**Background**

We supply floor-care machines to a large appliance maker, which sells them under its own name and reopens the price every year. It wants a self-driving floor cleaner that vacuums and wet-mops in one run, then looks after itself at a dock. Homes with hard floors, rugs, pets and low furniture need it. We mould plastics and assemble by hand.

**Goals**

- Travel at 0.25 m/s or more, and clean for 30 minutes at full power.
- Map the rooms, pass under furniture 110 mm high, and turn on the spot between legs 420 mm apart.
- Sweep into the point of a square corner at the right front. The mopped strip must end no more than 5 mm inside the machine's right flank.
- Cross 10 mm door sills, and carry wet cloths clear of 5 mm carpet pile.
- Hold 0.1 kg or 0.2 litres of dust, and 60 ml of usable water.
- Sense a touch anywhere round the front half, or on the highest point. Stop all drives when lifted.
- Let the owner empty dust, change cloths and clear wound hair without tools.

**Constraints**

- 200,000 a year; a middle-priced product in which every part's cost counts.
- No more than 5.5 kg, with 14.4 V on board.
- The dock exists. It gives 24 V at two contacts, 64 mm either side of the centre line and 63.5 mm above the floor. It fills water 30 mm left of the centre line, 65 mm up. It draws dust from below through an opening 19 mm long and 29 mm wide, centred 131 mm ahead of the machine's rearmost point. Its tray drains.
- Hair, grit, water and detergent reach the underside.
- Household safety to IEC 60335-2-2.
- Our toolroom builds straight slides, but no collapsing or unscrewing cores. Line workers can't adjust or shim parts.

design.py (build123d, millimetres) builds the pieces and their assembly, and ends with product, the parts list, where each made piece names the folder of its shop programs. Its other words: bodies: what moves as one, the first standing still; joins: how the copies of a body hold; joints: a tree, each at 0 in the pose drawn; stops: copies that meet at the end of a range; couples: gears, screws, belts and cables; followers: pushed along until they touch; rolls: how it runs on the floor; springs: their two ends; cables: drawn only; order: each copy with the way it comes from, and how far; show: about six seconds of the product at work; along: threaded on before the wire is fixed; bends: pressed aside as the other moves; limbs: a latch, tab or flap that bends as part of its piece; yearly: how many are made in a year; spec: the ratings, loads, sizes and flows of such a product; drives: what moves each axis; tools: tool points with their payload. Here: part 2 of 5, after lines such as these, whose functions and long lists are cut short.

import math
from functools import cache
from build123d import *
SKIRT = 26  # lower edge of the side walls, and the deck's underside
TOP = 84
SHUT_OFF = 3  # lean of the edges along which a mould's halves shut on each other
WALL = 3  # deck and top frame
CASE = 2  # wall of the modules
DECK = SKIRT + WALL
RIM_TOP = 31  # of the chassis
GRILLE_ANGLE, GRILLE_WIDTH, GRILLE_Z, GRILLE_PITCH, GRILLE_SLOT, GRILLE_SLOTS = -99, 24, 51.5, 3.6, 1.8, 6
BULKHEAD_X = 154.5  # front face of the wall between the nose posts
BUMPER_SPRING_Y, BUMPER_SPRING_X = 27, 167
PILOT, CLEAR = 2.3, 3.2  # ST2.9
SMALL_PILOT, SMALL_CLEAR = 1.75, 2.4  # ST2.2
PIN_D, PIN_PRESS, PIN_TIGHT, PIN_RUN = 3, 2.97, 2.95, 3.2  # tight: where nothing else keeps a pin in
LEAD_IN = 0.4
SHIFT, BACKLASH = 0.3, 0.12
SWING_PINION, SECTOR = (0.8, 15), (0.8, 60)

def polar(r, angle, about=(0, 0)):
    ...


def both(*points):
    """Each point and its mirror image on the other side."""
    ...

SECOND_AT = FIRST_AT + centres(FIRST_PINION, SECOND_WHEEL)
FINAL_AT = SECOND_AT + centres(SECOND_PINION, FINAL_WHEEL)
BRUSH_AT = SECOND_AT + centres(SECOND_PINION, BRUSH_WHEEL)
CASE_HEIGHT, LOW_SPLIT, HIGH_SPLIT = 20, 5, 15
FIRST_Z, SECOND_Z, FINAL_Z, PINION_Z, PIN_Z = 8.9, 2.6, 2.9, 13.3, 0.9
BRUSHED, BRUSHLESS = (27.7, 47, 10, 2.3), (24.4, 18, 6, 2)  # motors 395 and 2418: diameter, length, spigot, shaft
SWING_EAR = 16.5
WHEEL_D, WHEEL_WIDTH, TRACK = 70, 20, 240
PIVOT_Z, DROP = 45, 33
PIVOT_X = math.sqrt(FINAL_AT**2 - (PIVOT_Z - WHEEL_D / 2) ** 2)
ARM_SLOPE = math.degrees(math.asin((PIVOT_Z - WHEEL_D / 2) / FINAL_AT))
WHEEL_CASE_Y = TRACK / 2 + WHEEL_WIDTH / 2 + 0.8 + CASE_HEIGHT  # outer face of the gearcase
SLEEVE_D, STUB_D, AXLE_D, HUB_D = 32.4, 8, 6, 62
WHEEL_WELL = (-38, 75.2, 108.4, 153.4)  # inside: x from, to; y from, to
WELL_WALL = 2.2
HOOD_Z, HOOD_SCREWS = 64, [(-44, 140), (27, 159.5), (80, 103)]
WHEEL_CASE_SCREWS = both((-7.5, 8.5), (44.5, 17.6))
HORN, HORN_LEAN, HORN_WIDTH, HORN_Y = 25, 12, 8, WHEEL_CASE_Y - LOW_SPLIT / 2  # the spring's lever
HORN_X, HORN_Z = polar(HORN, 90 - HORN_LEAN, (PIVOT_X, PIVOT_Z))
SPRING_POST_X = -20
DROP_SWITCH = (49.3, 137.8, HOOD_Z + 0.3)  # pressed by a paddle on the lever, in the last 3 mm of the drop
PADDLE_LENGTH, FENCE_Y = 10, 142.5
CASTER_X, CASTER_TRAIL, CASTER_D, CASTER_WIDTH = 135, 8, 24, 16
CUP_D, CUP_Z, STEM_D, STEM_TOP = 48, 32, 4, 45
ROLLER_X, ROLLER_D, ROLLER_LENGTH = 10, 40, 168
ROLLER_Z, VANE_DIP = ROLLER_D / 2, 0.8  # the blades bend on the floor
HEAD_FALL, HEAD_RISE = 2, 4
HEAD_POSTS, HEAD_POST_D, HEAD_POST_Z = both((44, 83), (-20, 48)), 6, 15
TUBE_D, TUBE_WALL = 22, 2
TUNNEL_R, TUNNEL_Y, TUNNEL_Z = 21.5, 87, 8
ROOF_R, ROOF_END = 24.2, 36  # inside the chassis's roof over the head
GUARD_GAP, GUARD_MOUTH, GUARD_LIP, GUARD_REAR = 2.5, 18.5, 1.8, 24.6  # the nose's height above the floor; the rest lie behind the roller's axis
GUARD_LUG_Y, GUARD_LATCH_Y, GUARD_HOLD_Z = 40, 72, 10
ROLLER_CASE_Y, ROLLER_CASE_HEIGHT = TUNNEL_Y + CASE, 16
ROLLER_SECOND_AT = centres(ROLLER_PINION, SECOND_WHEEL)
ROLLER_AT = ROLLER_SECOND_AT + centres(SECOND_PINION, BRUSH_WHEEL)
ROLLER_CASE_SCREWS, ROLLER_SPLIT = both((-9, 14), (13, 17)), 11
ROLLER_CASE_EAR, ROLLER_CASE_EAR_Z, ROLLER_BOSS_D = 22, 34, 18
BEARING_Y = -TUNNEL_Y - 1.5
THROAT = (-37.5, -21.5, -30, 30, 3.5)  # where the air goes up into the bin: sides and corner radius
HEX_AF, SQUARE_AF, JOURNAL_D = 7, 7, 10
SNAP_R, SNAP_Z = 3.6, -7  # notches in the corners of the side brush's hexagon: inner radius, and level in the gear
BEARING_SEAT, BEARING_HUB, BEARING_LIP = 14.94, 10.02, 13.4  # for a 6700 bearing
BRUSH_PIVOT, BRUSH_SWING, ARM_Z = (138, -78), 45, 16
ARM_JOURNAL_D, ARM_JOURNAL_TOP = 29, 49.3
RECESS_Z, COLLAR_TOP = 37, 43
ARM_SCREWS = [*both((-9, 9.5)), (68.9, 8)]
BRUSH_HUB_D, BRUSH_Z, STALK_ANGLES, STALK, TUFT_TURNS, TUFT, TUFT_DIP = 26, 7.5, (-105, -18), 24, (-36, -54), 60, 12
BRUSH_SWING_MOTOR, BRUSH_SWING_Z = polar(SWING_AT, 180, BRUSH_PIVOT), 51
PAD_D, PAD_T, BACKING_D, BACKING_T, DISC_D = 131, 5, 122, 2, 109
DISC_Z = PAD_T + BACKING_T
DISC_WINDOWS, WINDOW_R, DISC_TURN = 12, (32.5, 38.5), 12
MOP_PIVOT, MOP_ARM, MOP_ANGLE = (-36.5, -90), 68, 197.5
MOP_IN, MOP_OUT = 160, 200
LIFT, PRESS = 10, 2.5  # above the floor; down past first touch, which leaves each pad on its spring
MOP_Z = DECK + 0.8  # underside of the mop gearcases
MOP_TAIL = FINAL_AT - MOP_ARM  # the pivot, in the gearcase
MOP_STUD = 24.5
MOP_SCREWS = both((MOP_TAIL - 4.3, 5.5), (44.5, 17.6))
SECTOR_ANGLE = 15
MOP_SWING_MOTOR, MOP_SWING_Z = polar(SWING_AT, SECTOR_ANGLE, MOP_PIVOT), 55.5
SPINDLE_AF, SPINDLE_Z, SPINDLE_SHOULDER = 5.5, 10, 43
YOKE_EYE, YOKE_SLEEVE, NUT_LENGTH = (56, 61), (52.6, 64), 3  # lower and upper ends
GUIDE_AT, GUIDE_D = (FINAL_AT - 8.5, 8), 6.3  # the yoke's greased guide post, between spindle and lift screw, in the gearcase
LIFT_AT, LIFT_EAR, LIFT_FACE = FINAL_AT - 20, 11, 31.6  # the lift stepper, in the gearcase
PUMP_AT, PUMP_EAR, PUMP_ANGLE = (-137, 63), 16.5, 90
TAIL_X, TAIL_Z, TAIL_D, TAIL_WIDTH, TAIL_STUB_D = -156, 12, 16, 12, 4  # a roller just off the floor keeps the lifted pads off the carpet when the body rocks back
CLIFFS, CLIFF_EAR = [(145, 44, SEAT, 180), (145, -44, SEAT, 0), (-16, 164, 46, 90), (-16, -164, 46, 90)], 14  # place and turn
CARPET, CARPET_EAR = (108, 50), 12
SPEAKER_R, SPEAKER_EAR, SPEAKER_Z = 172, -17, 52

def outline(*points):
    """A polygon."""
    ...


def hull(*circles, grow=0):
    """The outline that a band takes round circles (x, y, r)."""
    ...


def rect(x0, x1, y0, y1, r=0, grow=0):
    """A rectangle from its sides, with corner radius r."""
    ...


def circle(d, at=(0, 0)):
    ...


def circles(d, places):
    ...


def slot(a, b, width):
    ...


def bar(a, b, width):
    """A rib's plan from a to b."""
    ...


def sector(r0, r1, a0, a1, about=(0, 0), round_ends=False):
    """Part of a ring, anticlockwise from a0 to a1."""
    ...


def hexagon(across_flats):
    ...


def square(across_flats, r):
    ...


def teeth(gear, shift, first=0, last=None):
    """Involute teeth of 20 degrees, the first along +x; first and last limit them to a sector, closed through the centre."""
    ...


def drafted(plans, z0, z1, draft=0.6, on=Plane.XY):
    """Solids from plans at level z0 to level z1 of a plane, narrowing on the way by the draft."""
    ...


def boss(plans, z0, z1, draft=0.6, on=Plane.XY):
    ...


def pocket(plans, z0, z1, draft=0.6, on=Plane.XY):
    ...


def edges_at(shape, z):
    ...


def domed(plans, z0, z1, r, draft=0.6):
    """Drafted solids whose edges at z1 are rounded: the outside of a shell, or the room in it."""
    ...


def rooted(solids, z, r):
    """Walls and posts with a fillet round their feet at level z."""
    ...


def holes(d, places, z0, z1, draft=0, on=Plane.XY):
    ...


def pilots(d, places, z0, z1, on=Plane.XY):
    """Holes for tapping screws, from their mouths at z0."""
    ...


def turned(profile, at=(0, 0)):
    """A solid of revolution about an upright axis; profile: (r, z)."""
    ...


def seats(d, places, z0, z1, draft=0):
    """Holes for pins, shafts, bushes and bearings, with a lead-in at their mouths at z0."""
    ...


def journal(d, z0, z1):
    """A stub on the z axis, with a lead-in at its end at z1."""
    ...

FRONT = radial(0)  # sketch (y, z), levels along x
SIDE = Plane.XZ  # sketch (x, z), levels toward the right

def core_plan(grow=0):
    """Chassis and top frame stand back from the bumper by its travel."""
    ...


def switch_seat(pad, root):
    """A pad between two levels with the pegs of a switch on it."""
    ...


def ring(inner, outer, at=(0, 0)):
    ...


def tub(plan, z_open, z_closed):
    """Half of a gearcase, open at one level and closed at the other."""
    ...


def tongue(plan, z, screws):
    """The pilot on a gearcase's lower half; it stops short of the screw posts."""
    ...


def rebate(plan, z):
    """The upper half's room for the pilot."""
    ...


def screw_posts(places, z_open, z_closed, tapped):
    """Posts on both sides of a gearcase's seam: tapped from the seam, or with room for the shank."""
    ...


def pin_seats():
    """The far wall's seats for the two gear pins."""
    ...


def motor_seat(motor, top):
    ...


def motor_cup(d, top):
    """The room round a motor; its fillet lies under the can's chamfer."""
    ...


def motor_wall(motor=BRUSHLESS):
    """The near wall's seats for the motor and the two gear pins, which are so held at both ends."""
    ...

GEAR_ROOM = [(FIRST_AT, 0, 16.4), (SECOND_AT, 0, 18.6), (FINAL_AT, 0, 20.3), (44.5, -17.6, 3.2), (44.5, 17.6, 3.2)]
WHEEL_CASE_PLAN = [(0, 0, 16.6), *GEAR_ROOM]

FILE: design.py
@cache
def make_left_wheel_lid():
    way = -90 - ARM_SLOPE - HORN_LEAN
    horn = polar(HORN, way)
    with BuildPart() as lid:
        boss(slot((0, 0), horn, HORN_WIDTH), LOW_SPLIT, 0)
        boss(Rot(0, 0, way) * rect(HORN - 4, HORN, -HORN_WIDTH / 2, 2 - HORN_WIDTH / 2), LOW_SPLIT, LOW_SPLIT + PADDLE_LENGTH)
        tub(WHEEL_CASE_PLAN, LOW_SPLIT, 0)
        tongue(WHEEL_CASE_PLAN, LOW_SPLIT, WHEEL_CASE_SCREWS[2:])  # the posts beside the motor stand clear of it
        holes(3, [horn], LOW_SPLIT, 0, 0.55)
        screw_posts(WHEEL_CASE_SCREWS, LOW_SPLIT, 0, False)
        pin_seats()
        # Outer pivot, and the seat of the outer bush
        boss(circle(13), 0, -2.3, 0)
        boss(circle(STUB_D), -2.3, -5.2, 0)
        holes(4.6, [(0, 0)], CASE, -3.5, 1)
        boss(circle(13, (FINAL_AT, 0)), 0, -2.2, 0)
        seats(8.95, [(FINAL_AT, 0)], CASE, -1.3)
    return lid.part


@cache
def make_right_wheel_lid():
    with BuildPart() as lid:
        add(make_left_wheel_lid())
        mirror(about=Plane.XZ, mode=Mode.REPLACE)
    return lid.part


# Axle: diameter and upper end of outer journal, knurled gear seat, inner journal and knurled hub seat
AXLE_Z, AXLE_STEPS = -0.9, [(AXLE_D - 0.04, FINAL_Z), (AXLE_D + 1, 13.4), (AXLE_D - 0.04, 23.4), (AXLE_D - 0.5, 37.5)]


def stepped(z, steps, lead=0.3):
    """The profile of a stepped pin, with a lead-in at each end."""
    points = [(0, z), (steps[0][0] / 2 - lead, z)]
    z += lead
    for d, end in steps:
        points += [(d / 2, z), (d / 2, end)]
        z = end
    return [*points[:-1], (d / 2, z - lead), (d / 2 - lead, z), (0, z)]


@cache
def make_axle():
    with BuildPart() as axle:
        add(turned(stepped(AXLE_Z, AXLE_STEPS)))
    return axle.part


@cache
def make_wheel_hub():
    floor = WHEEL_WIDTH - 2.2
    with BuildPart() as hub:
        for end in (0, WHEEL_WIDTH):
            boss(circle(HUB_D), WHEEL_WIDTH / 2, end, 2)
            boss([bar(polar(HUB_D / 2 - 1, 45 * k + 22.5), polar(HUB_D / 2 + 1, 45 * k + 22.5), 2) for k in range(8)], WHEEL_WIDTH / 2, abs(end - 2), 1)  # ribs key the tyre
        holes(HUB_D - 5, [(0, 0)], 0, floor, 0.6)
        boss(circle(10.4), floor, 2.6)
        boss([bar(polar(4, 45 * k), polar(HUB_D / 2 - 2, 45 * k), 1.6) for k in range(8)], floor, 4)
        fillet(edges_at(hub.part, floor), 1.1)
        holes(AXLE_D - 0.58, [(0, 0)], 9.4, floor - 0.6)  # on the axle's knurl
        seats(AXLE_D - 0.3, [(0, 0)], 2.6, 3.4)
        holes(AXLE_D - 0.3, [(0, 0)], 3.4, 9.4, 0.55)
    return hub.part


@cache
def make_tyre():
    r, half, seat = WHEEL_D / 2, WHEEL_WIDTH / 2, HUB_D / 2
    edge = seat - half * math.tan(math.radians(2))
    with BuildPart() as tyre:
        add(turned([(edge, 0), (r - 1.2, 0), (r, 1.2), (r, WHEEL_WIDTH - 1.2), (r - 1.2, WHEEL_WIDTH), (edge, WHEEL_WIDTH), (seat, half)]))
        add(make_wheel_hub(), mode=Mode.SUBTRACT)
        for end, turn in ((0, 0), (WHEEL_WIDTH, 9)):  # two staggered rows of tread
            pocket([sector(r - 1.6, r + 1, turn + 18 * k + 1, turn + 18 * k + 8) for k in range(20)], end, half + math.copysign(1, end - half), 1)
    return tyre.part


def well_outline(side, grow=0):
    x0, x1, y0, y1 = WHEEL_WELL
    return rect(x0, x1, side * y0, side * y1, 2, grow)


SLEEVE_SADDLE = SLEEVE_D - 2 * (WHEEL_CASE_Y - CASE_HEIGHT - WHEEL_WELL[2]) * math.tan(math.radians(0.55)) + 0.28
STUB_SADDLE = STUB_D + 0.25


def saddles(side, up):
    """Bearings of a wheel arm, half in the chassis and half in the hood. Each is a little less than a half round, so that it leaves the mould."""
    _, _, y0, y1 = WHEEL_WELL
    for d, short, a, b in ((SLEEVE_SADDLE, 0.08, y0 - 6, y0 + 1), (STUB_SADDLE, 0.05, y1 - 1, y1 + 3)):
        pocket(Pos(PIVOT_X, PIVOT_Z - short * up) * Rot(0, 0, -90 * up) * circle(d), -side * a, -side * b, 0, SIDE)


HOOK_POST = rect(SPRING_POST_X - 0.3, SPRING_POST_X + 3.7, HORN_Y - 2, HORN_Y + 2)


@cache
def make_left_hood():
    _, _, y0, y1 = WHEEL_WELL
    lean = math.radians(DROP - HORN_LEAN)
    stop = PIVOT_X - (HOOD_Z - PIVOT_Z) * math.tan(lean) - HORN_WIDTH / 2 / math.cos(lean)

    def arch(r, near, far, edge_r):
        """The crown of a drum round the wheel, with rounded edges and sides that lean by a degree."""
        flare = r * math.tan(math.radians(1))
        section = Face(Wire.make_polygon([(0, near - flare), (r, near), (r, far), (0, far + flare)]))
        drum = Solid.revolve(section.fillet_2d(edge_r, section.vertices().group_by(Axis.X)[-1]), 360, Axis.Y)
        return Pos(0, 0, WHEEL_D / 2) * drum & drafted(rect(-40, 40, 0, y1), HOOD_Z - 2 * CASE, TOP, 0)[0]

    with BuildPart() as hood:
        boss([well_outline(1, WELL_WALL), *(hull((x, y, 4), (min(max(x, -34), 71), min(max(y, y0 + 4), y1 - 4), 5)) for x, y in HOOD_SCREWS)], PIVOT_Z, PIVOT_Z + CASE, 0)
        add(domed(well_outline(1, WELL_WALL - 0.2), PIVOT_Z + CASE, HOOD_Z, 1.5 * CASE))
        add(arch(WHEEL_D / 2 + 4, y0 - 1.5, y0 + 25.3, 1.5 * CASE))
        add([*domed(well_outline(1), PIVOT_Z, HOOD_Z - CASE, CASE / 2), arch(WHEEL_D / 2 + 2, y0 + 0.5, y0 + 23.3, CASE / 2)], mode=Mode.SUBTRACT)
        saddles(1, 1)
        holes(CLEAR, HOOD_SCREWS, PIVOT_Z, PIVOT_Z + CASE)
        # The rib stops the arm going up, the slot's rear end stops its lever going down
        add(rooted(drafted(rect(-1, 1, y0 + 27, y1 + 0.5), HOOD_Z - CASE, WHEEL_D / 2 + 20.85), HOOD_Z - CASE, CASE / 4))
        pocket([rect(stop, HORN_X + 5, HORN_Y - 3.2, HORN_Y + 3.2), rect(HORN_X, HORN_X + 5, HORN_Y - 3.2 - PADDLE_LENGTH, HORN_Y)], HOOD_Z - CASE, HOOD_Z, 0)
        # Spring hook, over a window
        boss(HOOK_POST, HOOD_Z, HORN_Z + 3.4, SHUT_OFF)
        boss(rect(SPRING_POST_X - 2.5, SPRING_POST_X + 1, HORN_Y - 1.5, HORN_Y + 1.5), HORN_Z + 1.2, HORN_Z + 3.4, 0)
        pocket(rect(SPRING_POST_X - 3.5, SPRING_POST_X + 0.25, HORN_Y - 2.5, HORN_Y + 2.5), HOOD_Z - CASE, HORN_Z + 1.2)
        # A fence keeps the cables off the spring; ahead of it, the seat of the wheel switch
        add(rooted(drafted(rect(SPRING_POST_X - 4, 28, FENCE_Y - 0.8, FENCE_Y + 0.8), HOOD_Z, HORN_Z + 3.4), HOOD_Z, CASE / 4))
        with Locations(DROP_SWITCH[:2]):
            switch_seat(DROP_SWITCH[2], HOOD_Z)
    return hood.part


@cache
def make_right_hood():
    with BuildPart() as hood:
        add(make_left_hood())
        mirror(about=Plane.XZ, mode=Mode.REPLACE)
    return hood.part


# Coil springs: wire, outside, active coils, free length, fitted length
WHEEL_SPRING = (0.9, 7.5, 41, 38, HORN_X - SPRING_POST_X - 9.4)  # both lengths without the hooks, which reach behind the post and into the lever's eye; 8.5 N at the tyre, 6.5 N when it has dropped
BUMPER_SPRING = (0.4, 5.2, 9, 18, BUMPER_SPRING_X - BULKHEAD_X)  # 1.4 N each; a third one is behind the scanner guard
PAD_SPRING = (0.4, 5.2, 10, 24, YOKE_EYE[0] - 0.8 - SPINDLE_SHOULDER)  # 2.9 N at work, and 0.2 N more for each mm that the floor rises


@cache
def make_spring(wire, outside, _coils, _free, fitted):
    with BuildPart() as spring:
        boss(ring(outside - 2 * wire, outside), 0, fitted, 0)
    return spring.part


# Caster

PIN_MOUTH, JAW, JAW_SLIT, JAW_ROOT = 2.7, 1.8, 1, 8  # the pin's snap: its front jaw is a spring between two slits, which end so far above the pin
PIN_ROOM, PIN_STOP_Z = 11.2, CASTER_D / 2 + 0.7  # a rib outside each cheek comes down over the pin's end


def keyhole():
    """The caster's pin snaps in from below, so that the roller pulls out for cleaning."""
    lip = PIN_MOUTH / 2
    mouth = outline((-lip, 0), (-lip, -1.6), (-2.4, -5), (2.4, -5), (lip, -1.6), (lip, 0))
    return Pos(-CASTER_TRAIL, CASTER_D / 2) * (circle(PIN_TIGHT) + mouth)


def jaw_slits():
    """One rises from the keyhole and leaves the crown behind it to carry the pin; the other gives the jaw room."""
    r = JAW_SLIT / 2
    slits = [hull((x, JAW_ROOT, r), (x, end, r + (JAW_ROOT - end) / 100)) for x, end in ((PIN_MOUTH / 2 - r - 0.1, 0), (PIN_MOUTH / 2 + JAW + r, -5))]
    return [Pos(-CASTER_TRAIL, CASTER_D / 2) * slit for slit in slits]


@cache
def make_caster_fork():
    axle, top = (-CASTER_TRAIL, CASTER_D / 2), CUP_Z - 1
    wall, rim = 2.2, 15
    slabs = drafted([rect(-30, 30, side * (CASTER_WIDTH / 2 + 0.3), side * (CASTER_WIDTH / 2 + 3.1)) for side in (-1, 1)], top - 1, 5)
    rooms = (drafted(circle(CUP_D - 6.4), rim, top - wall)[0] - slabs).solids()
    cheek = drafted(hull((*axle, 4), *((x, z, 1) for x in (-18.4, 18.4) for z in (16.5, top - 4))), -12, 12, 0, SIDE)[0]
    with BuildPart() as fork:
        add(domed(circle(CUP_D - 2.4), rim, top, 1.5 * wall))
        add([room.fillet(wall / 2, room.edges() - edges_at(room, rim)) for room in rooms], mode=Mode.SUBTRACT)
        add([cheek & slab for slab in slabs])
        add(rooted(drafted(circle(8.6), top - wall, 24.6), top - wall, wall / 2))
        seats(STEM_D + 0.25, [(0, 0)], top, 24.6)  # on the stem's knurl
        boss([rect(axle[0] - 1.6, axle[0], side * (PIN_ROOM - 1), side * (PIN_ROOM + 1.5)) for side in (-1, 1)], top - wall, PIN_STOP_Z)
        pocket([keyhole(), *jaw_slits()], -PIN_ROOM, PIN_ROOM, 0, SIDE)
    return fork.part


@cache
def make_caster_roller():
    r, half = CASTER_D / 2, CASTER_WIDTH / 2
    with BuildPart() as roller:
        with BuildSketch(Plane.XZ):
            with BuildLine():
                Polyline((r - 2.4, -half), (PIN_RUN / 2, -half), (PIN_RUN / 2, half), (r - 2.4, half))
                ThreePointArc((r - 2.4, half), (r, 0), (r - 2.4, -half))
            make_face()
        revolve()
        for end in (-half, half):
            pocket(ring(7, 15.6), end, math.copysign(1.2, end), 1)
    return roller.part


STEM_Z, STEM_STEPS = 24.8, [(STEM_D + 0.3, CUP_Z - 1), (7.5, CUP_Z), (STEM_D, STEM_TOP + 2.4)]
CLIP_GROOVE = (3.2, 0.65)  # DIN 6799


@cache
def make_caster_stem():
    with BuildPart() as stem:
        add(turned(stepped(STEM_Z, STEM_STEPS)))
        pocket(ring(CLIP_GROOVE[0], 6), STEM_TOP + 0.2, STEM_TOP + 0.2 + CLIP_GROOVE[1], 0)
    return stem.part


@cache
def make_tail_roller():
    r, half = TAIL_D / 2, TAIL_WIDTH / 2
    with BuildPart() as roller:
        for side in (-1, 1):
            boss(circle(2 * r), 0, side * half, 3)
            pocket(ring(TAIL_STUB_D + 0.3, 2 * r - 4.4), side * half, side * 0.8)
            journal(TAIL_STUB_D, side * half, side * (half + 2.6))
    return roller.part


# Main roller

TUNNEL_HALF, POD_TOP, DUCT_ROOF = TUNNEL_R + 2.4, ROLLER_Z + 7, SKIRT - HEAD_RISE - 0.6
ROLLER_CASE_EARS = [(ROLLER_X + side * ROLLER_CASE_EAR, ROLLER_CASE_EAR_Z) for side in (-1, 1)]


def roller_plan(grow=0):
    """The housing at the roller's axis: tunnel, duct and bearing pod."""
    return [
        rect(ROLLER_X - TUNNEL_HALF, ROLLER_X + TUNNEL_HALF, -TUNNEL_Y - 2.4, TUNNEL_Y + 3, 0, grow),
        rect(THROAT[0], 0, *THROAT[2:], grow),
        rect(ROLLER_X - 7.4, ROLLER_X + 7.4, BEARING_Y - 6.2, -TUNNEL_Y, 0, grow),
    ]


def barrel(r, y0, y1, z0, rise=0):
    """The part above a level of a cylinder along the roller."""
    return drafted(circle(2 * r, (ROLLER_X, ROLLER_Z + rise)), -100, 100, 0, SIDE)[0] & drafted(rect(-30, 50, y0, y1), z0, TOP)[0]


def arch(r, y0, y1):
    """A room round the roller's axis, open below."""
    shape = hull((ROLLER_X, ROLLER_Z, r), (ROLLER_X, ROLLER_Z - 30, r + 0.35))
    return drafted(shape, -y0 + 1, -y1 - 1, 0, SIDE)[0] & drafted(rect(-30, 50, y0, y1), TUNNEL_Z - 1, 50)[0]


def over_ledge():
    """The room over a ledge of the housing; its sides lean."""
    return drafted(rect(TUNNEL_R + 1.5, TUNNEL_HALF + 3, -5, 5), GUARD_HOLD_Z, ROLLER_Z, -SHUT_OFF)[0]


def latch_sides():
    """What lies between the leaning sides of a latch."""
    return drafted(rect(-31, -20, -6, 6), ROLLER_Z, 0, SHUT_OFF)[0]


@cache
def make_roller_housing():
    top, hold = SKIRT - HEAD_RISE, GUARD_HOLD_Z - 0.05
    latch = outline((-23, ROLLER_Z), (-23, top - 0.4), (-27.25, top - 0.4), (-27.4, hold), (-28.4, hold), (-28.4, hold - 0.6), (-27.2, 6.5), (-27.15, 4), (-26.15, 4), (-25.95, ROLLER_Z))
    tunnel = arch(TUNNEL_R, -TUNNEL_Y, TUNNEL_Y)
    ends = [edge for edge in tunnel.edges() if abs(edge.center().Y) > 1]
    tunnel = tunnel.fillet(CASE / 2, [edge for edge in ends if edge.center().Z > TUNNEL_Z])
    with BuildPart() as housing:
        boss(roller_plan(), ROLLER_Z, TUNNEL_Z)
        upright = [edge for edge in housing.edges() if edge.bounding_box().size.Z > 1]
        fillet([edge for edge in upright if edge.is_interior], CASE / 2)
        add(barrel(TUNNEL_R + CASE, -TUNNEL_Y - 2.2, 95, ROLLER_Z))
        boss(roller_plan()[2], ROLLER_Z, POD_TOP)
        # The duct's spigot slides in the lip under the deck
        boss(roller_plan()[1], ROLLER_Z, DUCT_ROOF, 0)
        add(rooted(drafted(rect(*THROAT, -0.6), DUCT_ROOF, DECK - 0.5), DUCT_ROOF, CASE / 4))
        boss(rect(*THROAT, -0.7), DECK - 0.5, DECK, 35)
        # Ears that slide on the posts, and columns for the gearcase's screws
        for end in (top, HEAD_POST_Z + HEAD_FALL):
            boss([slot((x, y), (ROLLER_X + math.copysign(TUNNEL_R, x), y), 10.6) for x, y in HEAD_POSTS], ROLLER_Z, end, 0)
        for x, z in ROLLER_CASE_EARS:
            add(drafted(hull((x, z, 3), (x, ROLLER_Z - 1, 3.2)), -95, -75, 0, SIDE)[0] & drafted(rect(-30, 50, ROLLER_CASE_Y - 8.7, 92), ROLLER_Z, TOP)[0])
        # The guard hooks over two ledges in front, and two latches with finger tabs hold it behind
        with Locations(both((ROLLER_X, GUARD_LUG_Y))):
            boss(rect(TUNNEL_R + 1, TUNNEL_HALF + 2.2, -5, 5), TUNNEL_Z, GUARD_HOLD_Z, 0)
            add(drafted(rect(TUNNEL_R + 1, TUNNEL_HALF + 0.25, -7, 7), GUARD_HOLD_Z, ROLLER_Z)[0] & over_ledge())
        with Locations(both((ROLLER_X, GUARD_LATCH_Y))):
            add(drafted(latch, -7, 7, 0, SIDE)[0] & (latch_sides() + drafted(rect(-31, -20, -6, 6), ROLLER_Z, top, 0)))
        pocket(rect(-30, 50, ROLLER_CASE_Y, 100), 0, 60, 0)
        add([tunnel, arch(3.2, BEARING_Y - 1, -TUNNEL_Y + 1), arch(5, BEARING_Y - 4.2, BEARING_Y + 0.2)], mode=Mode.SUBTRACT)
        add(domed(roller_plan(-2)[1], TUNNEL_Z, DUCT_ROOF - CASE, CASE / 2), mode=Mode.SUBTRACT)
        pocket(rect(*THROAT, -2.2), DUCT_ROOF - 1.6 * CASE, DECK)
        holes(HEAD_POST_D + 0.4, HEAD_POSTS, top, HEAD_POST_Z)
        seats(HEAD_POST_D + 0.4, HEAD_POSTS, top, top - 1)
        holes(ROLLER_BOSS_D + 0.2, [(ROLLER_X, ROLLER_Z)], -ROLLER_CASE_Y, -TUNNEL_Y + 1, 0, SIDE)
        pilots(PILOT, ROLLER_CASE_EARS, -ROLLER_CASE_Y, -ROLLER_CASE_Y + 8.7, SIDE)
    return housing.part


GUARD_HINGE = (TUNNEL_HALF + 0.8, GUARD_HOLD_Z + 0.1)  # the lugs' inner edge, from the roller's axis

GUARD_TIP = (29, 10.5)


def lug_window():
    x, z = GUARD_HINGE
    return drafted(rect(x - 0.4, x + 1.9, -5.4, 5.4), z, 0, -SHUT_OFF)[0]


def eye_window():
    return drafted(rect(-31, -GUARD_REAR, -6.5, 6.5), TUNNEL_Z - CASE, GUARD_HOLD_Z, SHUT_OFF)[0]


@cache
def make_roller_guard():
    under, half, ends = TUNNEL_Z - CASE, ROLLER_LENGTH / 2 + 1, (-TUNNEL_Y - 2.2, ROLLER_CASE_Y - 0.3)
    (lug_x, lug_z), knee, tip = GUARD_HINGE, (26, 6.6), GUARD_TIP
    nose = outline((14.5, GUARD_GAP), (17.5, GUARD_GAP), knee, tip, (tip[0] - 2, tip[1]), (lug_x + 0.2, TUNNEL_Z), (TUNNEL_R, TUNNEL_Z))
    with BuildPart() as guard:
        boss([rect(ROLLER_X - GUARD_REAR, ROLLER_X + TUNNEL_HALF, *ends), *roller_plan(-0.1)[1:]], under, TUNNEL_Z, 0)
        with Locations((ROLLER_X, 0)):
            pocket(rect(-GUARD_MOUTH, TUNNEL_HALF, -half, half), under, TUNNEL_Z, 0)
            # The nose lifts the head over a sill; skids carry it and shut the mouth's ends; the squeegee's lip shuts the rear
            add(drafted(nose, -100, 100, 0, SIDE)[0] & drafted(rect(0, 40, -half - 2.1, half + 2.1), tip[1], 0)[0])
            for side in (-1, 1):
                skid = drafted(outline((-23, under + 1), (-17, 0), (15, 0), knee, (TUNNEL_R, under + 1)), -100, 100, 0, SIDE)[0]
                add(skid & drafted(rect(-30, 30, side * half, side * (half + 2.2)), under, -1)[0])
            boss(rect(-GUARD_MOUTH - GUARD_LIP, -GUARD_MOUTH, -half - 1, half + 1), under, GUARD_GAP + 0.5)
            boss(rect(-2, 2, BEARING_Y - 3.8, BEARING_Y - 0.2), TUNNEL_Z, ROLLER_Z - 5)  # saddle under the idle bearing
        with Locations(both((ROLLER_X, GUARD_LUG_Y))):
            add(drafted(outline((lug_x, under + 1), tip, (tip[0], lug_z + 2.4), (lug_x, lug_z + 2.4)), -9, 9, 0, SIDE)[0] & drafted(rect(0, 40, -8, 8), under, ROLLER_Z)[0])
            add(lug_window(), mode=Mode.SUBTRACT)
        with Locations(both((ROLLER_X, GUARD_LATCH_Y))):  # eyes for the latches; the plate's edge stops them from bending too far
            for end in (under, GUARD_HOLD_Z + 2):
                boss(rect(-29.8, -TUNNEL_HALF - 0.3, -9.4, 9.4), TUNNEL_Z, end)
            add(eye_window(), mode=Mode.SUBTRACT)
            pocket(rect(-27.67, -20, -6.2, 6.2), GUARD_HOLD_Z + 2, TUNNEL_Z)
    return guard.part


ROLLER_CASE_PLAN = [(0, 0, 13), (ROLLER_SECOND_AT, 0, 18.6), (ROLLER_AT, 0, 16.3), *((x, y, 3.2) for x, y in ROLLER_CASE_SCREWS)]
ROLLER_CASE_HOLES = both((ROLLER_Z + ROLLER_AT - ROLLER_CASE_EAR_Z, ROLLER_CASE_EAR))


@cache
def make_roller_case():
    top, ears = ROLLER_CASE_HEIGHT, ROLLER_CASE_HOLES
    with BuildPart() as case:
        boss(slot(*ears, 7), top - CASE, top, 0)
        tub(ROLLER_CASE_PLAN, ROLLER_SPLIT, top)
        rebate(ROLLER_CASE_PLAN, ROLLER_SPLIT)
        screw_posts(ROLLER_CASE_SCREWS, ROLLER_SPLIT, top, False)
        motor_seat(BRUSHED, top)
        boss(circle(6.4, (ROLLER_SECOND_AT, 0)), top - CASE, 13.5, 0)
        seats(PIN_D + 0.1, [(ROLLER_SECOND_AT, 0)], 13.5, top - 0.95)
        with Locations((ROLLER_AT, 0)):  # a sealed 6700 bearing carries the roller and keeps the dirt out
            journal(ROLLER_BOSS_D, top, top + 3)
            seats(BEARING_SEAT, [(0, 0)], top - CASE, top + 2)
            holes(BEARING_LIP, [(0, 0)], top + 2, top + 3)
        holes(CLEAR, ears, top - CASE, top)
    return case.part


@cache
def make_roller_lid():
    pins = [(ROLLER_SECOND_AT, 0), (ROLLER_AT, 0)]
    with BuildPart() as lid:
        add(domed(hull(*ROLLER_CASE_PLAN), ROLLER_SPLIT, 0, CASE))
        add(domed(hull(*ROLLER_CASE_PLAN, grow=-CASE), ROLLER_SPLIT, CASE, CASE / 2), mode=Mode.SUBTRACT)
        tongue(ROLLER_CASE_PLAN, ROLLER_SPLIT, ROLLER_CASE_SCREWS)
        screw_posts(ROLLER_CASE_SCREWS, ROLLER_SPLIT, 0, True)
        boss(circle(6.4, pins[0]), CASE, 2.5, 0)
        boss(circle(6.7, (ROLLER_AT + 1.1, 0)), CASE, 7.5)  # off centre, to clear the second gear
        for at, top in zip(pins, (2.5, 7.5)):
            seats(PIN_PRESS, [at], top, PIN_Z)
    return lid.part


@cache
def make_roller_tube():
    with BuildPart() as tube:
        boss(ring(TUBE_D - 2 * TUBE_WALL, TUBE_D), -ROLLER_LENGTH / 2 + 1.5, ROLLER_LENGTH / 2 - 1.5, 0)
    return tube.part


@cache
def make_roller_vanes():
    """Four blades in a V that leads the dirt to the throat."""
    half, r, sweep = ROLLER_LENGTH / 2 - 1.5, ROLLER_D / 2 + VANE_DIP, 4
    with BuildPart() as vanes:
        boss(circle(TUBE_D + 5), -half, half, 0)
        blade = outline((-sweep / 2 - 0.9, 0), (sweep / 2 - 0.9, -half), (sweep / 2 + 0.9, -half), (-sweep / 2 + 0.9, 0), (sweep / 2 + 0.9, half), (sweep / 2 - 0.9, half))
        with PolarLocations(0, 4):
            boss(blade, TUBE_D / 2, r + 1, 0, FRONT)
        add(drafted(circle(2 * r), -half, half, 0), mode=Mode.INTERSECT)
        holes(TUBE_D, [(0, 0)], -half, half)
    return vanes.part


def roller_cap():
    """A flange on the tube's end and a plug glued inside it; z runs outward from the tube's end."""
    boss(circle(TUBE_D + 6), 0, 1.5, 0)
    boss(circle(TUBE_D - 2 * TUBE_WALL - 0.15), 0, -8)
    holes(TUBE_D - 2 * TUBE_WALL - 4, [(0, 0)], -8, -3.6, 1)


@cache
def make_drive_cap():
    with BuildPart() as cap:
        roller_cap()
        boss(circle(14), 1.5, 3, 0)
        pocket(square(SQUARE_AF + 0.25, 0.6), 3, -2.4, 0)
        pocket(square(SQUARE_AF + 0.25 + 2 * LEAD_IN, 0.6 + LEAD_IN), 3, 3 - LEAD_IN, 44)
        pocket(ring(11.8, 13.8), -3.6, -1, 1)
    return cap.part


@cache
def make_idle_cap():
    with BuildPart() as cap:
        roller_cap()
        pocket(ring(7, 13.8), -3.6, -0.5, 1)
        boss(circle(5), 1.5, -BEARING_Y - ROLLER_LENGTH / 2 + 1.5)
        holes(PIN_TIGHT, [(0, 0)], -2, 7)
    return cap.part


# Side brush

ARM_PLAN = [(0, 0, 19), (SECOND_AT, 0, 18.7), (30, 3, 16.1), (BRUSH_AT, 0, 16.3), (68.6, 7.6, 4.4)]
ARM_KEY = rect(-ARM_JOURNAL_D / 2 - 1, -ARM_JOURNAL_D / 2 + 3, -2, 2)


@cache
def make_arm_shell():
    ceiling, collar, top = CASE_HEIGHT - CASE, COLLAR_TOP + 0.2 - ARM_Z, ARM_JOURNAL_TOP - ARM_Z
    room = drafted(hull(*ARM_PLAN, grow=-CASE), LOW_SPLIT, ceiling)[0]
    with BuildPart() as shell:
        boss(hull(*ARM_PLAN), LOW_SPLIT, CASE_HEIGHT)
        chamfer(shell.edges().group_by(Axis.Z)[-1], 3.6)
        outside = shell.part.solid()
        # All that follows is inside the body or the arm
        add(room.chamfer(2, None, room.edges().group_by(Axis.Z)[-1]), mode=Mode.SUBTRACT)
        rebate(ARM_PLAN, LOW_SPLIT)
        add([post & outside for post in drafted(circles(5, ARM_SCREWS), ceiling, LOW_SPLIT, 1)])
        pilots(SMALL_PILOT, ARM_SCREWS, LOW_SPLIT, 14.5)
        # The motor's cup is the journal; its rim takes the sector, with a slot for the key
        add(rooted(drafted(circle(ARM_JOURNAL_D), CASE_HEIGHT, collar, 0.8), CASE_HEIGHT, CASE / 4))
        boss(circle(ARM_JOURNAL_D - 0.8), collar, top, 0.8)
        motor_cup(24.8, top)
        pocket(ARM_KEY, top, collar)
        motor_wall()
        boss(circle(6.4, (BRUSH_AT, 0)), ceiling, 13.6, 1)
        seats(PIN_PRESS, [(BRUSH_AT, 0)], 13.6, PIN_Z + 18)
    return shell.part


@cache
def make_arm_base():
    with BuildPart() as base:
        boss(hull(*ARM_PLAN), LOW_SPLIT, 0)
        chamfer(base.edges().group_by(Axis.Z)[0], 1)
        pocket(hull(*ARM_PLAN, grow=-CASE), LOW_SPLIT, CASE)
        tongue(ARM_PLAN, LOW_SPLIT, ARM_SCREWS)
        screw_posts(ARM_SCREWS, LOW_SPLIT, 0, False)
        pin_seats()
        boss(circle(JOURNAL_D + 3.6, (BRUSH_AT, 0)), CASE, FINAL_Z - 0.1, 0)
        seats(JOURNAL_D, [(BRUSH_AT, 0)], FINAL_Z - 0.1, 0)
    return base.part


@cache
def make_brush_sector():
    """Its +x points at the pinion when the arm is out."""
    height = ARM_JOURNAL_TOP - COLLAR_TOP - 0.2
    with BuildPart() as gear:
        boss(teeth(SECTOR, -SHIFT, -2, 9), height - 4, height, 0)
        boss(circle(ARM_JOURNAL_D + 3.6), height, 0)
        pocket(circle(ARM_JOURNAL_D - 0.86) - Rot(0, 0, 90) * rect(-20, -12.8, -1.85, 1.85), 0, height, 0.8)
    return gear.part


def tuft_places():
    """Root of each tuft; +z runs along it."""
    return [Pos(*polar(STALK, a), BRUSH_Z) * Rot(0, 0, a + turn) * Rot(0, 90 + TUFT_DIP, 0) for a, turn in zip(STALK_ANGLES, TUFT_TURNS)]


TUFT_D, TUFT_GRIP = 3.2, 6


@cache
def make_brush():
    r, top, floor = BRUSH_HUB_D / 2, ARM_Z - 0.8, ARM_Z + FINAL_Z - 10.5
    with BuildPart() as brush:
        add(turned([(0, 5), (r - 4, 5), (r - 1, 7), (r, 10), (r, top), (0, top)]))
        boss([hull((*polar(r - 3, a), 3.2), (*polar(STALK, a), 2.7)) for a in STALK_ANGLES], BRUSH_Z - 2, BRUSH_Z + 2, 0)
        with Locations(tuft_places()):
            add(turned([(0, -3.2), (2, -3.2), (3.3, -1.5), (3.3, 2), (2.5, TUFT_GRIP), (0, TUFT_GRIP)]))
            holes(TUFT_D, [(0, 0)], 0, TUFT_GRIP)
        pocket(ring(13, 2 * r - 5), top, floor + 0.5, 1)
        # A bead in the hexagon's corners snaps into the drive's notches
        r_bead, z_bead = SNAP_R + 0.1, ARM_Z + FINAL_Z + SNAP_Z
        bead = turned([(r_bead, z_bead), (r_bead + 0.6, z_bead - 0.6), (r_bead + 0.6, z_bead + 0.6)])
        add(drafted(Rot(0, 0, 90) * hexagon(HEX_AF + 0.05), top, floor)[0] - bead, mode=Mode.SUBTRACT)
        holes(2, [(0, 0)], 5, floor)  # lets the air out
    return brush.part

@cache
def make_tuft():
    """As it lies bent on the floor. Free, it is straight, and its tips reach 5 mm lower."""
    root, dip, pitch = TUFT_GRIP + 1, math.radians(TUFT_DIP), 1.4
    bend = (TUFT * math.sin(dip) - BRUSH_Z) / math.cos(dip)
    with BuildPart() as tuft:
        with BuildSketch(SIDE):
            with BuildLine():
                under = TangentArc((1, root), (-bend, TUFT), tangent=(0, 1))
                over = TangentArc((-1, root), (-bend - 0.9, TUFT), tangent=(0, 1))
                for end in (0, 1):
                    Line(under @ end, over @ end)
            make_face()
        extrude(amount=8, both=True)
        fan = [corner for k in range(-4, 5) for corner in ((pitch * k - 0.4, TUFT), (pitch * k + 0.4, TUFT), (pitch * (k + 0.5) / 2, TUFT / 2))]
        add(drafted(outline((-1.1, root), *fan[:-1], (1.1, root)), -10, 10, 0, FRONT), mode=Mode.INTERSECT)
        boss(circle(TUFT_D), 0, root + 1, 0)
    return tuft.part


# Mops

MOP_CASE_PLAN = [(MOP_TAIL, 0, 10), (0, 0, 13), *GEAR_ROOM]
MOP_STUDS = [(MOP_TAIL, 0), (MOP_STUD, 0)]
STUD_D, STUD_END = 6, SKIRT - 0.2
LIFT_EARS = both((LIFT_AT, LIFT_EAR))
MOP_BOSS_D, MOP_BOSS_Z = 19, SKIRT + 0.5
MOP_SWING_EARS = [polar(side * SWING_EAR, SECTOR_ANGLE + 90, MOP_SWING_MOTOR) for side in (-1, 1)]
GUIDE_TOP = YOKE_SLEEVE[1] + LIFT - MOP_Z


@cache
def make_mop_case():
    spindle = [(FINAL_AT, 0)]
    with BuildPart() as case:
        tub(MOP_CASE_PLAN, HIGH_SPLIT, 0)
        tongue(MOP_CASE_PLAN, HIGH_SPLIT, MOP_SCREWS)
        screw_posts(MOP_SCREWS, HIGH_SPLIT, 0, True)
        pin_seats()
        # Pivot and guide stud, each with a shoulder that glides on the deck
        boss(circles(11, MOP_STUDS), 0, DECK - MOP_Z, 0)
        boss(circles(STUD_D, MOP_STUDS), DECK - MOP_Z, STUD_END - MOP_Z, 0)
        boss(circles(5.8, MOP_STUDS), CASE, 7.5)
        pilots(PILOT, MOP_STUDS, STUD_END - MOP_Z, 6.3)
        # Seat of the lower 6700 bearing
        boss(circles(MOP_BOSS_D, spindle), 0, MOP_BOSS_Z - MOP_Z, 0)
        seats(BEARING_SEAT, spindle, CASE, -1.4)
        holes(BEARING_LIP, spindle, -1.4, -4)
    return case.part


@cache
def make_mop_cover():
    spindle = [(FINAL_AT, 0)]
    with BuildPart() as cover:
        tub(MOP_CASE_PLAN, HIGH_SPLIT, CASE_HEIGHT)
        rebate(MOP_CASE_PLAN, HIGH_SPLIT)
        screw_posts(MOP_SCREWS, HIGH_SPLIT, CASE_HEIGHT, False)
        motor_wall()
        boss(circles(MOP_BOSS_D, spindle), CASE_HEIGHT - CASE, 14.8)  # seat of the upper 6700 bearing
        seats(BEARING_SEAT, spindle, 14.8, 18.8)
        holes(BEARING_LIP, spindle, 18.8, CASE_HEIGHT)
        boss(circles(5, LIFT_EARS), CASE_HEIGHT, LIFT_FACE - 0.8)
        pilots(SMALL_PILOT, LIFT_EARS, LIFT_FACE - 0.8, CASE_HEIGHT)
        boss(circle(GUIDE_D, GUIDE_AT), CASE_HEIGHT, GUIDE_TOP, 0.55)  # a washer on its top stops the yoke
        pilots(PILOT, [GUIDE_AT], GUIDE_TOP, GUIDE_TOP - 10)
    return cover.part


@cache
def make_mop_sector():
    turn = MOP_ANGLE - SECTOR_ANGLE
    screws = [polar(math.hypot(x - MOP_TAIL, y), turn + math.degrees(math.atan2(y, x - MOP_TAIL))) for x, y in MOP_SCREWS[:2]]
    with BuildPart() as gear:
        boss(teeth(SECTOR, -SHIFT, -1, 8), 0, 4, 0)
        boss(hull(*((x, y, 3.2) for x, y in screws), (*polar(17, 0), 2), (*polar(17, 42), 2)), 4, 0)
        holes(25.4, [polar(-MOP_TAIL, turn)], 0, 4, 0.6)
        pocket(sector(11, 19.5, 2, 40), 4, 2, 0)
        holes(SMALL_CLEAR, screws, 0, 4, -0.55)
    return gear.part


SPINDLE_NECK = YOKE_EYE[1] - 0.02
SPINDLE_TOP = YOKE_EYE[1] + 2.3


@cache
def make_spindle():
    with BuildPart() as spindle:
        boss(square(SPINDLE_AF, 0.3), SPINDLE_Z, SPINDLE_SHOULDER, 0)
        add(turned([(0, SPINDLE_SHOULDER), (2, SPINDLE_SHOULDER), (2, SPINDLE_TOP - 0.3), (1.7, SPINDLE_TOP), (0, SPINDLE_TOP)]))
        pocket(ring(CLIP_GROOVE[0], 6), SPINDLE_NECK, SPINDLE_NECK + CLIP_GROOVE[1], 0)
    return spindle.part


NUT_Z, LIFT_SCREW = MOP_Z + LIFT_FACE + 1 + PRESS, 1 + PRESS + LIFT + NUT_LENGTH


YOKE_ARM, YOKE_ROOT = hull((LIFT_AT - FINAL_AT, 0, 4.3), (-7.5, 0, 1.8)), -10.5


@cache
def make_yoke():
    """Its origin lies on the spindle's axis, on the floor. The sleeve takes the spring's moment, so that the spindle floats freely in the eye."""
    nut, guide, (low, high) = LIFT_AT - FINAL_AT, (GUIDE_AT[0] - FINAL_AT, GUIDE_AT[1]), YOKE_EYE
    root = YOKE_ARM & rect(YOKE_ROOT, 0, -5, 5)
    with BuildPart() as yoke:
        boss([circle(9), bar((guide[0], 0), guide, 3.6), rect(-8, -3, -1.6, 1.6), root], high, low)
        boss(root, high, NUT_Z, 0)
        boss(YOKE_ARM, NUT_Z, NUT_Z + NUT_LENGTH)
        for end in YOKE_SLEEVE:
            boss(circle(GUIDE_D + 3.8, guide), high, end)
        seats(4.3, [(0, 0)], low, high)
        holes(GUIDE_D + 0.2, [guide], *YOKE_SLEEVE, 0.55)
        holes(3.98, [(nut, 0)], NUT_Z, NUT_Z + NUT_LENGTH)
    return yoke.part


@cache
def make_mop_disc():
    r, (inner, outer), pitch = DISC_D / 2, WINDOW_R, 360 / DISC_WINDOWS
    hub = MOP_Z - 1.4 - LIFT - 0.5 - DISC_Z  # it stays clear of the gear when the pad is up
    with BuildPart() as disc:
        add(turned([(0, 0), (5.4, 0), (5.5, 4), (7, 4), (inner - 2.5, 1.3), (inner - 2.4, 0), (r, 0), (r - 0.1, 3), (r - 1.8, 3), (r - 1.9, 2), (outer + 1.6, 2), (outer + 1.5, 3), (inner - 1, 3), (5.7, 6.1), (5.6, hub), (0, hub)]))
        pocket([sector(inner, outer, DISC_TURN + pitch * k - 11, DISC_TURN + pitch * k + 11) for k in range(DISC_WINDOWS)], 3, 0, 0)
        boss([bar(polar(outer + 1, 60 * k + a), polar(r - 1.2, 60 * k + a), 1) for k in range(6) for a in (DISC_TURN - pitch / 2 - 7, DISC_TURN - pitch / 2 + 7)], 2, 2.8, 0)
        pocket(square(SPINDLE_AF + 0.3, 0.3), hub, SPINDLE_Z - DISC_Z)
        pocket(square(SPINDLE_AF + 0.3 + 2 * LEAD_IN, 0.3 + LEAD_IN), hub, hub - LEAD_IN, 44)
        seats(6.1, [(0, 0)], 0, SPINDLE_Z - DISC_Z)
    return disc.part


@cache
def make_backing():
    with BuildPart() as backing:
        boss(ring(2 * WINDOW_R[1] + 4, BACKING_D), 0, BACKING_T, 0)
    return backing.part


PAD_LOOPS, PAD_HOLE = 60, 32


def pad_edge():
    """The fringe of loops round a pad."""
    return [polar(PAD_D / 2 - 1.6 * (k % 2), 180 * k / PAD_LOOPS) for k in range(2 * PAD_LOOPS)]


@cache
def make_pad():
    edge = pad_edge()
    with BuildPart() as pad:
        boss(Face(Wire([Edge.make_three_point_arc(edge[k - 1], edge[k], edge[k + 1]) for k in range(0, len(edge), 2)])), 0, PAD_T, 0)
        holes(PAD_HOLE, [(0, 0)], 0, PAD_T)
    return pad.part


# Chassis and bottom cover


def recess_plan(grow=0):
    """The room that the brush arm swings in."""
    x, y = BRUSH_PIVOT
    return hull((x, y, 21), (*polar(BRUSH_AT, -90 - BRUSH_SWING, BRUSH_PIVOT), 18), (101, y - 66, 15), (x, y - 80, 21.5), grow=grow)


def recess_mouth(z0, z1, grow=0):
    """What lies inside the leaning ends of the recess's walls."""
    return drafted(core_plan(grow + (RIM_TOP - z0) * math.tan(math.radians(SHUT_OFF))), z0, z1, SHUT_OFF)[0]


def past_roof():
    """What lies beyond the leaning end of the roof over the roller."""
    return drafted(rect(-30, 50, ROOF_END, 60, 0, -WALL * math.tan(math.radians(SHUT_OFF))), SKIRT, TOP, -SHUT_OFF)[0]


def pod_window():
    """The idle bearing's pod rises through the deck here."""
    return drafted(roller_plan(0.55)[2], POD_TOP + HEAD_RISE + 0.5, SKIRT, -SHUT_OFF)[0]


def mop_place(side, angle=None):
    """A mop gearcase. The left one is fixed where the right one stands when it is in."""
    turn = -MOP_IN if side > 0 else MOP_ANGLE
    return Pos(MOP_PIVOT[0], -side * MOP_PIVOT[1], MOP_Z) * Rot(0, 0, turn) * Pos(-MOP_TAIL, 0)


def spot(place, *at):
    """Where a point of a placed piece lies."""
    return tuple((place * Pos(*at)).position)


CLIFF_PLACES = [Pos(x, y, z) * Rot(0, 0, turn) for x, y, z, turn in CLIFFS]
CLIFF_SCREWS = [spot(place, 0, CLIFF_EAR) for place in CLIFF_PLACES]
CARPET_SCREW = (CARPET[0], CARPET[1] + CARPET_EAR)
PUMP_SCREWS = [polar(side * PUMP_EAR, PUMP_ANGLE, PUMP_AT) for side in (-1, 1)]
SPEAKER_PLACE = Rot(0, 0, GRILLE_ANGLE) * Pos(SPEAKER_R, 0, SPEAKER_Z)
SPEAKER_SCREW = spot(SPEAKER_PLACE, -2, SPEAKER_EAR)[:2]
BRUSH_SWING_EARS = [polar(SWING_EAR, a, BRUSH_SWING_MOTOR) for a in (-90, 90)]
SWITCH_Z = RIM_TOP + 0.3
BATTERY_SLOT = (45, 59, 43, 59)  # passes a 3-pole JST VH plug
ARM_STOP = 238  # bearing of the rib that the brush arm's sector meets, 2 degrees past its outer end
LOOM_FORKS = [(-27, 72, 0, 9, 58), (81, -90, 90, 7, 65), (80, 92, 90, 6, 66)]  # place, way of the loom, width and floor of the slot
DECK_RIBS = [((76, 130), (86, 130)), ((85.5, 84), (118, 84)), ((86, 69), (86, 103)), ((-39, -122), (-52, -135))]
TALL_RIBS = [
    ((85.5, 103), (118.5, 103)), ((85.5, 116), (104.5, 116)), ((86, 102.5), (86, 130.5)), ((104, 94), (104, 116.5)), ((118, 84), (118, 103.5)), ((117.5, 84), (137, 84)),
    ((86, 130), (92, 139)), ((104, 116), (111.5, 124.5)), ((136.3, 83.9), (142.2, 87.5)),
    ((-64, -137), (-62, -149)), ((-51, -134), (-76, -140)), ((-76, -140), (-80, -150)), ((-152, -47), (-150, -80)),
]
ROOF_RIBS = [((85.5, -103), (131, -103)), ((85.5, -116), (104.5, -116)), ((86, -102.5), (86, -130.5)), ((104, -102.5), (104, -116.5)), ((86, -130), (92, -139)), ((104, -116), (111.5, -124.5))]
RIB_TOP = 62
LOW_RIBS = [((86, 0), (110, 0)), *(((86, y), (x, y)) for x, y in ((118, -16), (118, 16), (133, -37), (133, 34)))]
UNDER_RIBS = [
    ((82, 78), (136, 78)), ((82, 90), (128, 90)), ((82, 102), (120, 102)), ((82, 124), (98, 124)), ((106, 64), (106, 114)), ((118, 64), (118, 102)), ((90, 64), (118, 64)), ((90, 34), (90, 102)),
    ((90, 34), (138, 34)), ((124, 34), (124, 60)), ((90, -68), (90, -34)), ((90, -34), (106, -34)), ((90, -52), (106, -52)), ((106, -52), (106, -34)), ((90, -14), (90, 14)), ((90, -14), (104, -14)), ((90, 14), (104, 14)), ((104, -14), (104, 14)),
]
RING_WALLS = [  # radius, thickness, bearings
    *((169.2, 3, *arc) for arc in ((103, 108.5), (116, 130), (207, 218), (240, 244.5))), (165.4, 3, 23, 61), (165.4, 3, -61, -44), (171, 2.4, 68, 81), (171, 2.4, 89, 97),
]


def swing_slots(spindle, stud):
    return [sector(r - d / 2, r + d / 2, MOP_IN, MOP_OUT, MOP_PIVOT, True) for r, d in ((MOP_ARM, spindle), (MOP_STUD - MOP_TAIL, stud))]


def cliff_openings():
    return [Pos(x, y) * Rot(0, 0, turn) * rect(-4.8, 4.8, -10.3, 10.3, 1) for x, y, _, turn in CLIFFS]
